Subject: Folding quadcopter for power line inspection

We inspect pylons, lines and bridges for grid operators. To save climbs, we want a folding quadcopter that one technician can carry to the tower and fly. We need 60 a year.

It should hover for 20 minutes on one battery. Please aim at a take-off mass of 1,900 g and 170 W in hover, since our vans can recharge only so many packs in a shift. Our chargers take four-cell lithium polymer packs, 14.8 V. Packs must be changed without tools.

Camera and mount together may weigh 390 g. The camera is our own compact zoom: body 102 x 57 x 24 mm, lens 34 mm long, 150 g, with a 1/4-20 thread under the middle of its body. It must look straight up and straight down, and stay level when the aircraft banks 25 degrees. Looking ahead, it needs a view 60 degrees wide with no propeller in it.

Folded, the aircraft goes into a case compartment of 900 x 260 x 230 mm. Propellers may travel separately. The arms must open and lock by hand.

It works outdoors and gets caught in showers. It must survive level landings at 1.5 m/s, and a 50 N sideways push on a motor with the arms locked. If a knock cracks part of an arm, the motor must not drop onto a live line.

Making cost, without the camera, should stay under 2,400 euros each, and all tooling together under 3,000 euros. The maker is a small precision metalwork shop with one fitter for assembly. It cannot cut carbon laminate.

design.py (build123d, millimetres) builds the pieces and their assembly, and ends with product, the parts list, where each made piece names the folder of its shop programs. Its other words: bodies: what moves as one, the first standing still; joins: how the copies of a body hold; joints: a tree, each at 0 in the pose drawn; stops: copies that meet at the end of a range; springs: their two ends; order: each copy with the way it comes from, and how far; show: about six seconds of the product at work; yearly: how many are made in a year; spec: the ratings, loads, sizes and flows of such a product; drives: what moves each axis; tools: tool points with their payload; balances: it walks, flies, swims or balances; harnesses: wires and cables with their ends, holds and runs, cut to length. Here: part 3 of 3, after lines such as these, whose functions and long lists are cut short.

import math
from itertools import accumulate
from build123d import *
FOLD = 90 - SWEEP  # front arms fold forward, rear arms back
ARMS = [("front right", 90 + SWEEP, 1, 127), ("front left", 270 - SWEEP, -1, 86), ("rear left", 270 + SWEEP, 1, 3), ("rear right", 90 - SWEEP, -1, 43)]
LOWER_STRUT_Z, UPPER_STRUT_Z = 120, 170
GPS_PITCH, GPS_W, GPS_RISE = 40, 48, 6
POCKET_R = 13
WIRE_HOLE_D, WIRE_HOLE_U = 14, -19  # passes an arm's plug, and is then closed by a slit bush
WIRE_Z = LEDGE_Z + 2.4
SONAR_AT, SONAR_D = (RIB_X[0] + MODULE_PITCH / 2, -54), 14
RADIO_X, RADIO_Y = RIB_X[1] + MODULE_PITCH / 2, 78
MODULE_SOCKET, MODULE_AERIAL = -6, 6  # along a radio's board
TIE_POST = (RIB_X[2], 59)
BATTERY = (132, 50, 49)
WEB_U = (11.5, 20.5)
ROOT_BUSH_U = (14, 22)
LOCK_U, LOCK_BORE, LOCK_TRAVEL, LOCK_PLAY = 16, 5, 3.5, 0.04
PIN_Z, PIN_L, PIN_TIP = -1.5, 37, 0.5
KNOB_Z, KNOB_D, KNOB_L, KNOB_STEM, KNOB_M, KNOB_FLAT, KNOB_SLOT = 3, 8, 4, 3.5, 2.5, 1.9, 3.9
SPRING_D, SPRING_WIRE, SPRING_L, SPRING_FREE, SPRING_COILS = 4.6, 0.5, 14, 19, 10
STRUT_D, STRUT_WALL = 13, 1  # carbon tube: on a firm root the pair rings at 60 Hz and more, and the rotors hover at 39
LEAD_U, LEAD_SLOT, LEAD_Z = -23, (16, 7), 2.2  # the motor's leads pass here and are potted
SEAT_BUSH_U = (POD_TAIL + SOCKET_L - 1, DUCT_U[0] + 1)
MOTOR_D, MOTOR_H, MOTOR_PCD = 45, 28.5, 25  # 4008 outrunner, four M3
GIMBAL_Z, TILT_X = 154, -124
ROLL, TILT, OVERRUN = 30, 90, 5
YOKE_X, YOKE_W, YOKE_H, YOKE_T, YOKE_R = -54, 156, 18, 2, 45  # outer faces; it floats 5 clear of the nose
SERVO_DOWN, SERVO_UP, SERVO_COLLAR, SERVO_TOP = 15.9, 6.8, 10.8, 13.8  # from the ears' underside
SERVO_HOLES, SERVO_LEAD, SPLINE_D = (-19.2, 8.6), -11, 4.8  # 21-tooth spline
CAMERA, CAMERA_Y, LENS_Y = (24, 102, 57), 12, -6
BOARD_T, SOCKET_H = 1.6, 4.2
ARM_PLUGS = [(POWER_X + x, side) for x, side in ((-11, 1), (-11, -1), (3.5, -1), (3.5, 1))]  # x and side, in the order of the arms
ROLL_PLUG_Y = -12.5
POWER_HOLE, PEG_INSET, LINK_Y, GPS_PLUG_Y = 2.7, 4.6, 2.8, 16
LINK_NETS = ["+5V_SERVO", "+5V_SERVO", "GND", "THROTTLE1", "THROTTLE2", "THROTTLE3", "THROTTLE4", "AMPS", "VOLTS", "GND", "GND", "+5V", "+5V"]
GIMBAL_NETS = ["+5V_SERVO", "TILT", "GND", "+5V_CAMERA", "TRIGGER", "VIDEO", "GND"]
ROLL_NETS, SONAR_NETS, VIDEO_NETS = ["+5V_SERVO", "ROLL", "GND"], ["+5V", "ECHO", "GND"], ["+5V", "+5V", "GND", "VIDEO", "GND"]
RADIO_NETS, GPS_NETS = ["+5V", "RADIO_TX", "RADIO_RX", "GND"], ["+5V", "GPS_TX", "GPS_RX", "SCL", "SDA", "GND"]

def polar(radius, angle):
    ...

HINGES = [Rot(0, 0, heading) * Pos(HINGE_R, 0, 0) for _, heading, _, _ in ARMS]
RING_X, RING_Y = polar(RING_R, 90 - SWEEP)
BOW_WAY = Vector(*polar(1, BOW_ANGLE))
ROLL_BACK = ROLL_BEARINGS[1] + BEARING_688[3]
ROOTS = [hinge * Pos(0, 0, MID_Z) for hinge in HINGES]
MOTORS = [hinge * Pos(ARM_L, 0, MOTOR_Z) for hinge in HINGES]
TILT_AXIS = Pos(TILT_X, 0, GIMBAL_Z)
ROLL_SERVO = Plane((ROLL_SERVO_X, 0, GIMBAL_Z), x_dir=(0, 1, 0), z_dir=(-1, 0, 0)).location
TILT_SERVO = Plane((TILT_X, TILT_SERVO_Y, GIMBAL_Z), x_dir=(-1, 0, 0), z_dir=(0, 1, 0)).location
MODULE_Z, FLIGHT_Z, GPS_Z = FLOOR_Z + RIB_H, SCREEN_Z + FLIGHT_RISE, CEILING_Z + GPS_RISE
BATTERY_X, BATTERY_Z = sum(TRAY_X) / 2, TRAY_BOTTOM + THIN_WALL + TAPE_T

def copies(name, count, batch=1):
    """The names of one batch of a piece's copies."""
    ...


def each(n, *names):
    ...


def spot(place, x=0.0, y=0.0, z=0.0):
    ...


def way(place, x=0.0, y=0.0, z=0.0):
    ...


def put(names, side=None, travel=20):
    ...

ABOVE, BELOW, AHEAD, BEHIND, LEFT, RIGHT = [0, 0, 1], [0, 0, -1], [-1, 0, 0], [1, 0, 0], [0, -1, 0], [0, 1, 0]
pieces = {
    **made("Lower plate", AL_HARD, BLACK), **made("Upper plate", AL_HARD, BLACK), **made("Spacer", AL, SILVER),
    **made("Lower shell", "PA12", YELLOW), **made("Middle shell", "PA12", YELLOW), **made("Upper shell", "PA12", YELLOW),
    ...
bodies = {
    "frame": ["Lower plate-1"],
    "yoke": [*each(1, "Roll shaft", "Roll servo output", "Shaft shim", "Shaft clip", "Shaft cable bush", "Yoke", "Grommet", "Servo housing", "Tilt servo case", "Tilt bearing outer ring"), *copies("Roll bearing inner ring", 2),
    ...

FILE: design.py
joins = [
    *[[name, "Middle shell-1", "press"] for name in copies("Insert", 5)],  # knurled and melted in
    *[[name, "Lower plate-1", "press"] for name in copies("Clinch nut", 4)],  # nuts and standoffs are clinched, in 7075 the hardened stainless kind
    *[[name, "Upper plate-1", "press"] for name in copies("Clinch nut", 4, 2) + copies("Long standoff", 2)],
    *[[name, "Screen panel-1", "press"] for name in copies("Short standoff", 4)],
    *[[name, "Middle shell-1", "snap"] for name in copies("Damper", 4) + ["Battery tray-1"]],
    *[[name, "Roll carrier-1", "snap"] for name in copies("Damper", 6)],
    *[[name, rail, "snap"] for name, rail in zip(copies("Damper", 2, 3) + copies("Soft damper", 4), 3 * copies("Damper rail", 2))],
    *[[name, "Screen panel-1", "snap"] for name in copies("Soft damper", 4)],
    *[[name, "Middle shell-1", "press"] for name in copies("Shell cable bush", 4)],
    each(1, "Roll shaft", "Roll servo output") + ["glue"],  # a retaining compound of the kind that can be undone fills the spline's play
    *[[name, "Roll carrier-1", "press"] for name in copies("Roll bearing outer ring", 2)],
    each(1, "Shaft cable bush", "Roll shaft") + ["press"], each(1, "Grommet", "Yoke") + ["snap"], each(1, "Shaft clip", "Roll shaft") + ["snap"], each(1, "Tilt bearing outer ring", "Yoke") + ["press"],
    each(1, "Axle cable bush", "Tilt axle") + ["press"], each(1, "Battery tape", "Battery tray") + ["glue"], each(1, "Battery tape", "Battery") + ["glue"],
]
joints = [
    {"name": "camera roll", "type": "hinge", "on": "frame", "moves": "yoke", "at": [ROLL_BACK, 0, GIMBAL_Z], "axis": [1, 0, 0], "range": [-ROLL, ROLL]},
    {"name": "camera tilt", "type": "hinge", "on": "yoke", "moves": "cradle", "at": spot(TILT_AXIS), "axis": [0, 1, 0], "range": [-TILT, TILT]},
]
drives = [{"joint": f"camera {axis.lower()}", "by": each(1, f"{axis} servo case", f"{axis} servo output"), "rated": 0.2, "peak": 0.35, "speed": speed, "brake": False} for axis, speed in (("Roll", 100), ("Tilt", 60))]
stops, springs, arm_steps = [], [], []

for n, ((name, heading, hand, blades), root, motor) in enumerate(zip(ARMS, ROOTS, MOTORS), 1):
    arm, rotor, lock, fold, out = f"{name} arm", f"{name} rotor", f"{name} lock", f"{name} fold", way(root, x=1)
    propeller = f"Propeller {'CCW' if hand > 0 else 'CW'}-{(n + 1) // 2}"
    bushes, clip_screws, hub_screws = each(n, "Upper hinge bush", "Lower hinge bush"), copies("Clip screw", 4, n), copies("Hub screw, thread lock", 2, n)
    motor_fixed = each(n, "Motor base", "Motor stator") + copies("Motor bearing outer ring", 2, n)
    motor_moving = each(n, "Motor bell", "Motor circlip") + copies("Motor bearing inner ring", 2, n)
    motor_screws, controller_screws, pod_screws = copies("Motor screw, thread lock", 4, n), copies("Controller screw, thread lock", 4, n), copies("Pod screw, thread lock", 3, n)
    bodies[arm] = [*each(n, "Root block", "Stop screw, thread lock", "Lock spring", "Lower strut", "Upper strut", "Landing bow", "Outer bow clip", "Inner bow clip", "Motor seat", "Thermal pad", "Speed controller", "Pod cover",
                         "Outer clip cap", "Inner clip cap", "Strut head", "Rotor mast", "Mast sleeve", "Mast screw, thread lock", "Mast foot screw, thread lock", "Lead seal", "Root cable bush", "Seat cable bush"),
                   *bushes, *clip_screws, *motor_fixed, *motor_screws, *controller_screws, *pod_screws]
    bodies[rotor] = [*motor_moving, propeller, f"Propeller clamp-{n}", *hub_screws]
    bodies[lock] = each(n, "Lock pin", "Lock knob")
    joins += [[bush_name, f"Root block-{n}", "press"] for bush_name in bushes]
    joins += [each(n, a, b) + [how] for a, b, how in (
        ("Lower strut", "Root block", "glue"), ("Upper strut", "Root block", "glue"), ("Lower strut", "Motor seat", "glue"), ("Upper strut", "Strut head", "glue"),
        ("Landing bow", "Outer bow clip", "glue"), ("Landing bow", "Inner bow clip", "glue"), ("Outer bow clip", "Lower strut", "clamp"), ("Inner bow clip", "Lower strut", "clamp"),
        ("Outer clip cap", "Lower strut", "glue"), ("Inner clip cap", "Lower strut", "glue"), ("Lead seal", "Motor seat", "glue"), ("Thermal pad", "Motor seat", "glue"),
        ("Root cable bush", "Root block", "press"), ("Seat cable bush", "Motor seat", "press"))]
    joints += [
        {"name": fold, "type": "hinge", "on": "frame", "moves": arm, "at": spot(root), "axis": [0, 0, hand], "range": [0, FOLD], "after": {lock: LOCK_TRAVEL}, "holds_by": [f"Lock pin-{n}", "Upper plate-1"]},
        {"name": lock, "type": "slide", "on": arm, "moves": lock, "at": spot(root, LOCK_U, 0, KNOB_Z), "axis": BELOW, "range": [0, LOCK_TRAVEL]},
        {"name": rotor, "type": "hinge", "on": arm, "moves": rotor, "at": spot(motor, z=MOTOR_H / 2), "axis": [0, 0, hand]},
    ]
    stops += [{"joint": fold, "at": end, "between": [f"Stop screw, thread lock-{n}", "Upper plate-1"]} for end in (0, FOLD)]  # it meets a degree further on, so that the lock pin always finds its hole
    stops += [{"joint": lock, "at": end, "between": each(n, "Lock knob", "Root block")} for end in (0, LOCK_TRAVEL)]
    springs.append({"copy": f"Lock spring-{n}", "from": [arm, spot(root, LOCK_U, 0, PIN_Z - SPRING_L)], "to": [lock, spot(root, LOCK_U, 0, PIN_Z)]})
    drives.append({"joint": rotor, "by": each(n, "Motor stator", "Motor bell"), "rated": 0.25, "peak": 0.35, "speed": 3600 * 6, "brake": False})  # 7.9 A and 11 A at 300 rpm a volt
    arm_steps += [
        {"group": arm, "steps": [
            put(f"Root block-{n}"), put(bushes[0], ABOVE), put(bushes[1], BELOW), put(f"Lock spring-{n}", ABOVE, 55), put(each(n, "Lower strut", "Upper strut"), out, 25),
            {"put": each(n, "Outer clip cap", "Inner clip cap"), "path": [[0, 0, 15], way(root, x=15), way(root, y=30)]},
            {"group": f"{name} drive", "steps": [
                put(f"Motor seat-{n}"), put(f"Rotor mast-{n}", ABOVE), put(f"Mast foot screw, thread lock-{n}", BELOW), put(motor_fixed + motor_moving, ABOVE, 45), put(motor_screws, BELOW),
                put(propeller, ABOVE, 30), put(f"Propeller clamp-{n}", ABOVE), put(hub_screws, ABOVE),
                put(f"Mast sleeve-{n}", ABOVE), put(f"Strut head-{n}", ABOVE), put(f"Mast screw, thread lock-{n}", ABOVE, 40)]},
            put(f"@{name} drive", out, 30),  # seat and head go on both struts at once, which sets the rotor's axis by the hinge's; the arm cures with its struts clamped on a flat plate
            put(f"Root cable bush-{n}", way(root, x=-1), 30), {"put": [f"Seat cable bush-{n}"], "path": [way(root, x=7), [0, 0, -20]]},
            put(f"Thermal pad-{n}", BELOW), put(f"Speed controller-{n}", BELOW), put(controller_screws, BELOW), {"put": [f"Lead seal-{n}"], "in_place": "poured"},
            put(f"Pod cover-{n}", BELOW), put(pod_screws, BELOW, 30),
            {"group": f"{name} bow", "steps": [put(f"Landing bow-{n}"), put(f"Outer bow clip-{n}", way(root, BOW_WAY.X, 0, BOW_WAY.Y)), put(f"Inner bow clip-{n}", way(root, -BOW_WAY.X, 0, BOW_WAY.Y))]},
            put(f"@{name} bow", BELOW), put(clip_screws, BELOW, 30)]},
        # Each wired arm slides in between the closed plates, and is made fast before the next comes.
        put(f"@{arm}", out, 40), put(f"Pivot screw-{n}", BELOW, 85), put(f"Pivot washer-{n}", ABOVE), put(f"Pivot nut-{n}", ABOVE),
        put(f"Stop screw, thread lock-{n}", ABOVE), put(f"Lock pin-{n}", ABOVE, 45), {"put": [f"Lock knob-{n}"], "path": [way(root, x=15), way(root, y=30)]},
        {"put": [f"Shell cable bush-{n}"], "path": [way(root, x=-8), way(root, y=-hand * 24), [0, 0, 50]]},
    ]

order = [
    put("Lower plate-1"), put(copies("Clinch nut", 4), ABOVE),
    {"group": "middle shell", "steps": [put("Middle shell-1"), put(copies("Insert", 4), BELOW), put("Insert-5", BEHIND), {"put": copies("Damper", 4), "path": [[0, 0, 5], [7, 0, 0], [0, 0, 40]]}]},
    put("@middle shell", ABOVE), put(copies("Frame screw, thread lock", 4), BELOW),
    put(copies("Spacer", 4), ABOVE, 75), put(copies("Spacer screw, thread lock", 4), BELOW),
    put(each(1, "Height sensor", "Control radio", "Video transmitter", "Power board"), ABOVE, 85),
    put(copies("Module screw", 6) + copies("Power board screw", 4), ABOVE, 70), put(copies("Aerial", 2), ABOVE, 60),
    {"group": "roll unit", "steps": [
        put("Roll carrier-1"), put(each(1, "Roll bearing outer ring", "Roll bearing inner ring"), AHEAD),
        {"put": each(2, "Roll bearing outer ring", "Roll bearing inner ring"), "path": [[10, 0, 0], [0, 0, 25]]},
        {"put": each(1, "Roll servo case", "Roll servo output"), "path": [[12, 0, 0], [0, 0, 25]]}, {"put": copies("Servo screw", 2), "path": [[11, 0, 0], [0, 0, 25]]}, put(copies("Damper", 2, 3), ABOVE)]},
    {"put": ["@roll unit"], "path": [[0, 0, 5], [7, 0, 0], [0, 0, 40]]},
    put(copies("Damper rail", 2), ABOVE, 35), put(copies("Rail screw", 4) + copies("Soft damper", 4), ABOVE, 40),
    put("Shaft shim-1", ABOVE, 35), put("Roll shaft-1", AHEAD, 80), put("Shaft clip-1", ABOVE, 35),
    put("Yoke-1", AHEAD, 40), put(copies("Yoke screw, thread lock", 4) + ["Shaft cable bush-1"], AHEAD, 90), put("Grommet-1", LEFT),
    {"group": "tilt unit", "steps": [
        put("Servo housing-1"), put(each(1, "Tilt servo case", "Tilt servo output"), RIGHT, 40), put(copies("Servo screw", 2, 2), RIGHT, 25),
        put("Servo horn-1", RIGHT), put("Horn screw, thread lock-1", RIGHT), put("Camera cradle-1", RIGHT),
        {"put": copies("Cradle screw, thread lock", 2), "path": [[0, 10, 0], [-25, 0, 0]]}]},
    put("@tilt unit", AHEAD, 50), put(copies("Housing screw", 2), LEFT),
    put(each(1, "Tilt bearing outer ring", "Tilt bearing inner ring"), RIGHT), put("Tilt axle-1", RIGHT), put("Axle nut, thread lock-1", LEFT), put("Axle cable bush-1", RIGHT),
    put(each(1, "Camera", "Camera lens"), ABOVE, 70), put("Tripod thumb screw-1", BELOW),
    {"group": "autopilot", "steps": [put("Screen panel-1"), put(copies("Short standoff", 4), BELOW), put("Flight board-1", ABOVE), put(copies("Board screw, thread lock", 4), ABOVE)]},
    put("@autopilot", ABOVE, 30),
    {"group": "upper plate", "steps": [put("Upper plate-1"), put(copies("Clinch nut", 4, 2) + copies("Long standoff", 2), BELOW)]},
    put("@upper plate", ABOVE), put(copies("Spacer screw, thread lock", 4, 2), ABOVE),
    *arm_steps,
    put("Satellite receiver-1", ABOVE), put(copies("Board screw, thread lock", 2, 3), ABOVE),
    put("Lower shell-1", BELOW, 120), put(copies("Shell screw, thread lock", 4), BELOW),
    put("Upper shell-1", ABOVE, 30), put(copies("Shell screw, thread lock", 4, 2), ABOVE, 30),
    {"group": "battery", "steps": [put("Battery tray-1"), put("Battery tape-1", ABOVE, 55), put("Battery-1", ABOVE, 55)]},
    put("@battery", BEHIND, 160), put("Battery door-1", BEHIND, 25), put("Door thumb screw-1", BEHIND),
]


# ---- Wiring
# VBAT, 14.8 V: battery, XT60 (the isolator), shunt on the power board, one arm harness to each speed controller, three leads to its motor.
#   16 A in hover, 27 A with all rotors at rated torque (6.4 A an arm). Full throttle, for seconds, is 3680 rpm and 11.6 A a motor, or 14.3 A on a full pack.
#   Silicone wire bears 38 A in AWG12, and 14.5 A in an arm's two AWG22 a pole. Each controller measures its own current, and its comparator opens the bridge at 20 A; as on other multirotors, no motor is fused.
#   The motors have no brake and no encoder. The flight board's throttle signal runs in the arm harness; the motor cut on the ground unit takes it away, and the motor stops.
# +5V, 2 A: first fuse and converter of the power board, link harness, flight board (which makes its own 3.3 V); from there satellite receiver (UART, I2C), height sensor (pulse, divided to 3.2 V),
#   control radio (UART) and video transmitter, each by its own harness. This rail does not leave the body.
# +5V_SERVO, 2 A: second fuse and converter, link harness, flight board; roll servo by its lead, tilt servo by the gimbal harness, each with a pulse from a timer.
# +5V_CAMERA, 0.75 A: from +5V_SERVO through a resettable fuse on the flight board to the camera (trigger, video), by the gimbal harness.
def fine_wires(nets, a, b, amps, first=1, size="AWG28 silicone"):
    """Pin to pin, from pin `first` of the end a; each supply wire carries amps."""
    colours = iter(["white", "yellow", "blue", "green", "orange", "violet"])
    return [[net, f"{a}.{first + k}", f"{b}.{k + 1}", *((f"{size} red", amps) if net[0] == "+" else (f"{size} black", amps) if net == "GND" else (f"{size} {next(colours)}", 0.01))] for k, net in enumerate(nets)]


def flight_socket(n):
    return {"board": "Flight board-1", "ref": f"J{n}"}


def module_harness(name, n, nets, amps, end, length, *points, after="@autopilot"):
    return {"name": name, "after": after, "ends": {"board": flight_socket(n), "unit": end}, "runs": [["board", length, *points, "unit"]], "wires": fine_wires(nets, "board", "unit", amps)}


def module_plug(copy, nets, x, y):
    return {"on": copy, "by": f"JST GH {len(nets)}", "at": [x, y, MODULE_Z + BOARD_T + SOCKET_H], "out": ABOVE, "row": RIGHT}


def sleeved(*run):
    return {"via": list(run), "cover": "sleeve"}

def yoke_tie(side, angle):
    """On the yoke's top edge, so many degrees round its bend."""
    x, y = polar(YOKE_R - YOKE_T / 2, angle)
    return {"tie": "Yoke-1", "at": [round(YOKE_X - YOKE_R + x, 2), round(side * (YOKE_W / 2 - YOKE_R + y), 2), GIMBAL_Z + YOKE_H / 2 + 1.4], "along": way(Rot(0, 0, side * angle), y=side)}


RADIO_PLUG_X = RADIO_X + MODULE_SOCKET
harnesses = [
    {"name": "Battery lead", "after": "@battery",
     "ends": {"pack": {"on": "Battery-1", "by": "lead", "at": [BATTERY_X + BATTERY[0] / 2, 0, BATTERY_Z + BATTERY[2] - 15], "out": BEHIND, "row": RIGHT, "pitch": 7.2}, "board": {"board": "Power board-1", "ref": "J1"}},
     "runs": [["pack", 50, [128, 0, 139], "board"]],
     "wires": [["PACK", "pack.1", "board.2", "AWG12 silicone red", 27], ["GND", "pack.2", "board.1", "AWG12 silicone black", 27]]},
    module_harness("Link", 1, LINK_NETS, 0.6, {"board": "Power board-1", "ref": "J6"}, 50, [58, LINK_Y, 175], [74, LINK_Y, 168]),
    module_harness("Roll servo lead", 2, ROLL_NETS, 0.3, {"on": "Roll servo case-1", "by": "lead", "at": spot(ROLL_SERVO, SERVO_LEAD, 0, -SERVO_DOWN), "out": BEHIND, "row": RIGHT, "pitch": 1},
                   70, [45, ROLL_PLUG_Y, 156], [56, ROLL_PLUG_Y, 164]),
    module_harness("Height sensor", 4, SONAR_NETS, 0.02, module_plug("Height sensor-1", SONAR_NETS, *SONAR_AT), 70, [2, -44, 171], [-7, -53, 158]),
    module_harness("Control radio", 5, RADIO_NETS, 0.15, module_plug("Control radio-1", RADIO_NETS, RADIO_PLUG_X, -RADIO_Y), 85, [16, -55, 171], [RADIO_PLUG_X, -75, 158]),
    module_harness("Video transmitter", 6, VIDEO_NETS, 0.35, module_plug("Video transmitter-1", VIDEO_NETS, RADIO_PLUG_X, RADIO_Y), 85, [8, 55, 171], [RADIO_PLUG_X, 75, 158]),
    module_harness("Satellite receiver", 7, GPS_NETS, 0.06, {"on": "Satellite receiver-1", "by": "JST GH 6", "at": [RING_X + GPS_W / 2, GPS_PLUG_Y, GPS_Z + BOARD_T + 2.6], "out": BEHIND, "row": RIGHT},
                   85, [28, 41, 172], [48, 42, 173], [66, 28, 183], after="Satellite receiver-1"),
    {"name": "Gimbal", "after": "@autopilot",
     "ends": {"board": flight_socket(3) | {"fitted_in_place": True},
              "servo": {"on": "Tilt servo case-1", "by": "lead", "at": spot(TILT_SERVO, SERVO_LEAD, 0, -SERVO_DOWN), "out": LEFT, "row": ABOVE, "pitch": 1},
              "camera": {"on": "Camera-1", "by": "JST SH 4", "at": spot(TILT_AXIS, y=CAMERA_Y + CAMERA[1] / 2), "out": RIGHT, "row": BEHIND, "fitted_in_place": True}},
     "holds": {"fork": {"by": "Shaft cable bush-1", "at": [YOKE_X - YOKE_T, 0, GIMBAL_Z], "along": AHEAD},
               "left 1": yoke_tie(-1, 0), "left 2": yoke_tie(-1, 75), "right 1": yoke_tie(1, 0), "right 2": yoke_tie(1, 75),
               "axle": {"by": "Axle cable bush-1", "at": spot(TILT_AXIS, y=YOKE_W / 2 + 2), "along": LEFT}},  # keeps pull and twist off the camera's plug
     "runs": [sleeved("board", 97, [-11, 0, 188], [-19, 0, 178], [-16, 0, 162], [-21, 0, 155], [-27, 0, GIMBAL_Z], "fork"),
              *[sleeved("fork", 42, [-65, side * 9, 158], f"{name} 1", 57, yoke_tie(side, 38)["at"], f"{name} 2") for side, name in ((-1, "left"), (1, "right"))],
              sleeved("left 2", 48, [-101, -85, 163], [-111, -89, 157], [TILT_X - SERVO_LEAD, -80, GIMBAL_Z], "servo"),
              sleeved("right 2", 65, [-102, 87, 163], [-116, 98, 157], [TILT_X, 88, GIMBAL_Z], "axle", 15, "camera")],
     "wires": fine_wires(GIMBAL_NETS[:3], "board", "servo", 0.3) + fine_wires(GIMBAL_NETS[3:], "board", "camera", 0.4, 4, "AWG30 silicone")},
]

for n, ((name, _, hand, _), hinge, motor, (plug_x, side)) in enumerate(zip(ARMS, HINGES, MOTORS, ARM_PLUGS), 1):
    controller, out, fitted = f"Speed controller-{n}", way(hinge, x=1), {"after": f"Shell cable bush-{n}"}
    # The bare ends are drawn in at the root block and come out under the motor seat; slit bushes then hold the bundle and close the strut at both ends.
    holds = {"shell": {"by": f"Shell cable bush-{n}", "at": spot(hinge, WIRE_HOLE_U, 0, WIRE_Z), "along": out} | fitted,
             "root": {"by": f"Root cable bush-{n}", "at": spot(hinge, sum(ROOT_BUSH_U) / 2, 0, LOWER_STRUT_Z), "along": out},
             "seat": {"by": f"Seat cable bush-{n}", "at": spot(motor, sum(SEAT_BUSH_U) / 2, 0, STRUT_D / 2), "along": out}}
    if name.startswith("front"):
        holds["post"] = {"tie": "Middle shell-1", "at": [TIE_POST[0] - 6.5, side * TIE_POST[1], WIRE_Z], "along": AHEAD} | fitted
        inside = [48, [plug_x - 8, side * 54, WIRE_Z], "post", 90, [-20, side * 65, WIRE_Z], spot(hinge, -34, -hand * 7, WIRE_Z)]
    else:
        inside = [55, spot(hinge, -34, hand * 7, WIRE_Z)]
    loop = [spot(hinge, u, hand * v, z) for u, v, z in ((-POCKET_R, 0, WIRE_Z), (-6.5, 3, 141), (-5, 5, 126), (0, 4.8, 121), (WEB_U[0] - 2, 0, LOWER_STRUT_Z))]  # round the pivot
    harnesses += [
        {"name": f"{name.capitalize()} arm", "after": controller,
         "ends": {"board": {"board": "Power board-1", "ref": f"J{n + 1}", "keyed": "by length and a numbered sleeve"} | fitted,
                  "supply": {"board": controller, "ref": "J1", "out": ABOVE}, "signal": {"board": controller, "ref": "J2", "out": ABOVE}},
         "holds": holds,
         "runs": [["board", *inside, "shell"], sleeved("shell", 65, *loop, "root", 250, "seat"), ["seat", 22, "supply"], ["seat", 19, "signal"]],
         "wires": [*[["VBAT", f"board.{pin}", "supply.1", "AWG22 silicone red", 3.2] for pin in (3, 6)], *[["GND", f"board.{pin}", "supply.2", "AWG22 silicone black", 3.2] for pin in (2, 5)],
                   [f"THROTTLE{n}>THROTTLE", "board.1", "signal.1", "AWG28 silicone white", 0.01], ["GND", "board.4", "signal.2", "AWG28 silicone black", 0.01]]},
        {"name": f"{name.capitalize()} motor leads", "after": controller,
         "ends": {"motor": {"on": f"Motor base-{n}", "by": "lead", "at": spot(motor, -MOTOR_PCD / 2, 0, LEAD_Z), "out": way(motor, x=-1), "row": way(motor, y=-1), "pitch": 2},
                  "pads": {"board": controller, "ref": "J3", "out": ABOVE}},
         "runs": [["motor", 15.5, "pads"]],
         "wires": [[f"PHASE_{phase}", f"motor.{k}", f"pads.{k}", "AWG20 silicone black", 6.5] for k, phase in enumerate("UVW", 1)]},
    ]


def spin(turns):
    """All four rotors after so many turns, with their blades along the arms."""
    return {f"{name} rotor": 360 * turns + hand * (heading - blades) % 180 for name, heading, hand, blades in ARMS}


def all_four(joint, value):
    return {f"{name} {joint}": value for name, _, _, _ in ARMS}


product = {
    "name": "Folding power line inspection quadcopter",
    "yearly": 60,
    "pieces": pieces, "bodies": bodies, "joins": joins, "joints": joints, "stops": stops, "springs": springs, "drives": drives, "order": order, "harnesses": harnesses,
    "tools": [{"on": "Camera cradle-1", "at": spot(TILT_AXIS, 0, CAMERA_Y, -CAMERA[2] / 2), "payload_kg": 0.39}],
    "balances": True,
    "spec": {"grams": 1900, "volts": 14.8, "watts": 170, "run_hours": 0.33, "use": "outdoor", "rpm": 2100,
             "loads": [{"on": "Motor base-1", "newtons": 14, "way": ABOVE}]},  # a rotor's full thrust
    "show": [
        {"move": spin(3) | {"camera tilt": TILT}, "seconds": 1.2, "steady": True},
        {"move": spin(7) | {"camera tilt": -TILT, "camera roll": ROLL}, "seconds": 1.5, "steady": True},
        {"move": spin(10) | {"camera tilt": 0, "camera roll": -ROLL}, "seconds": 1.1, "steady": True},
        {"move": spin(11) | {"camera roll": 0}, "seconds": 0.6},
        {"move": all_four("lock", LOCK_TRAVEL), "seconds": 0.2},
        {"move": all_four("fold", FOLD), "seconds": 1},
        {"move": all_four("fold", 0), "seconds": 1},
        {"move": all_four("lock", 0), "seconds": 0.2},
    ],
}
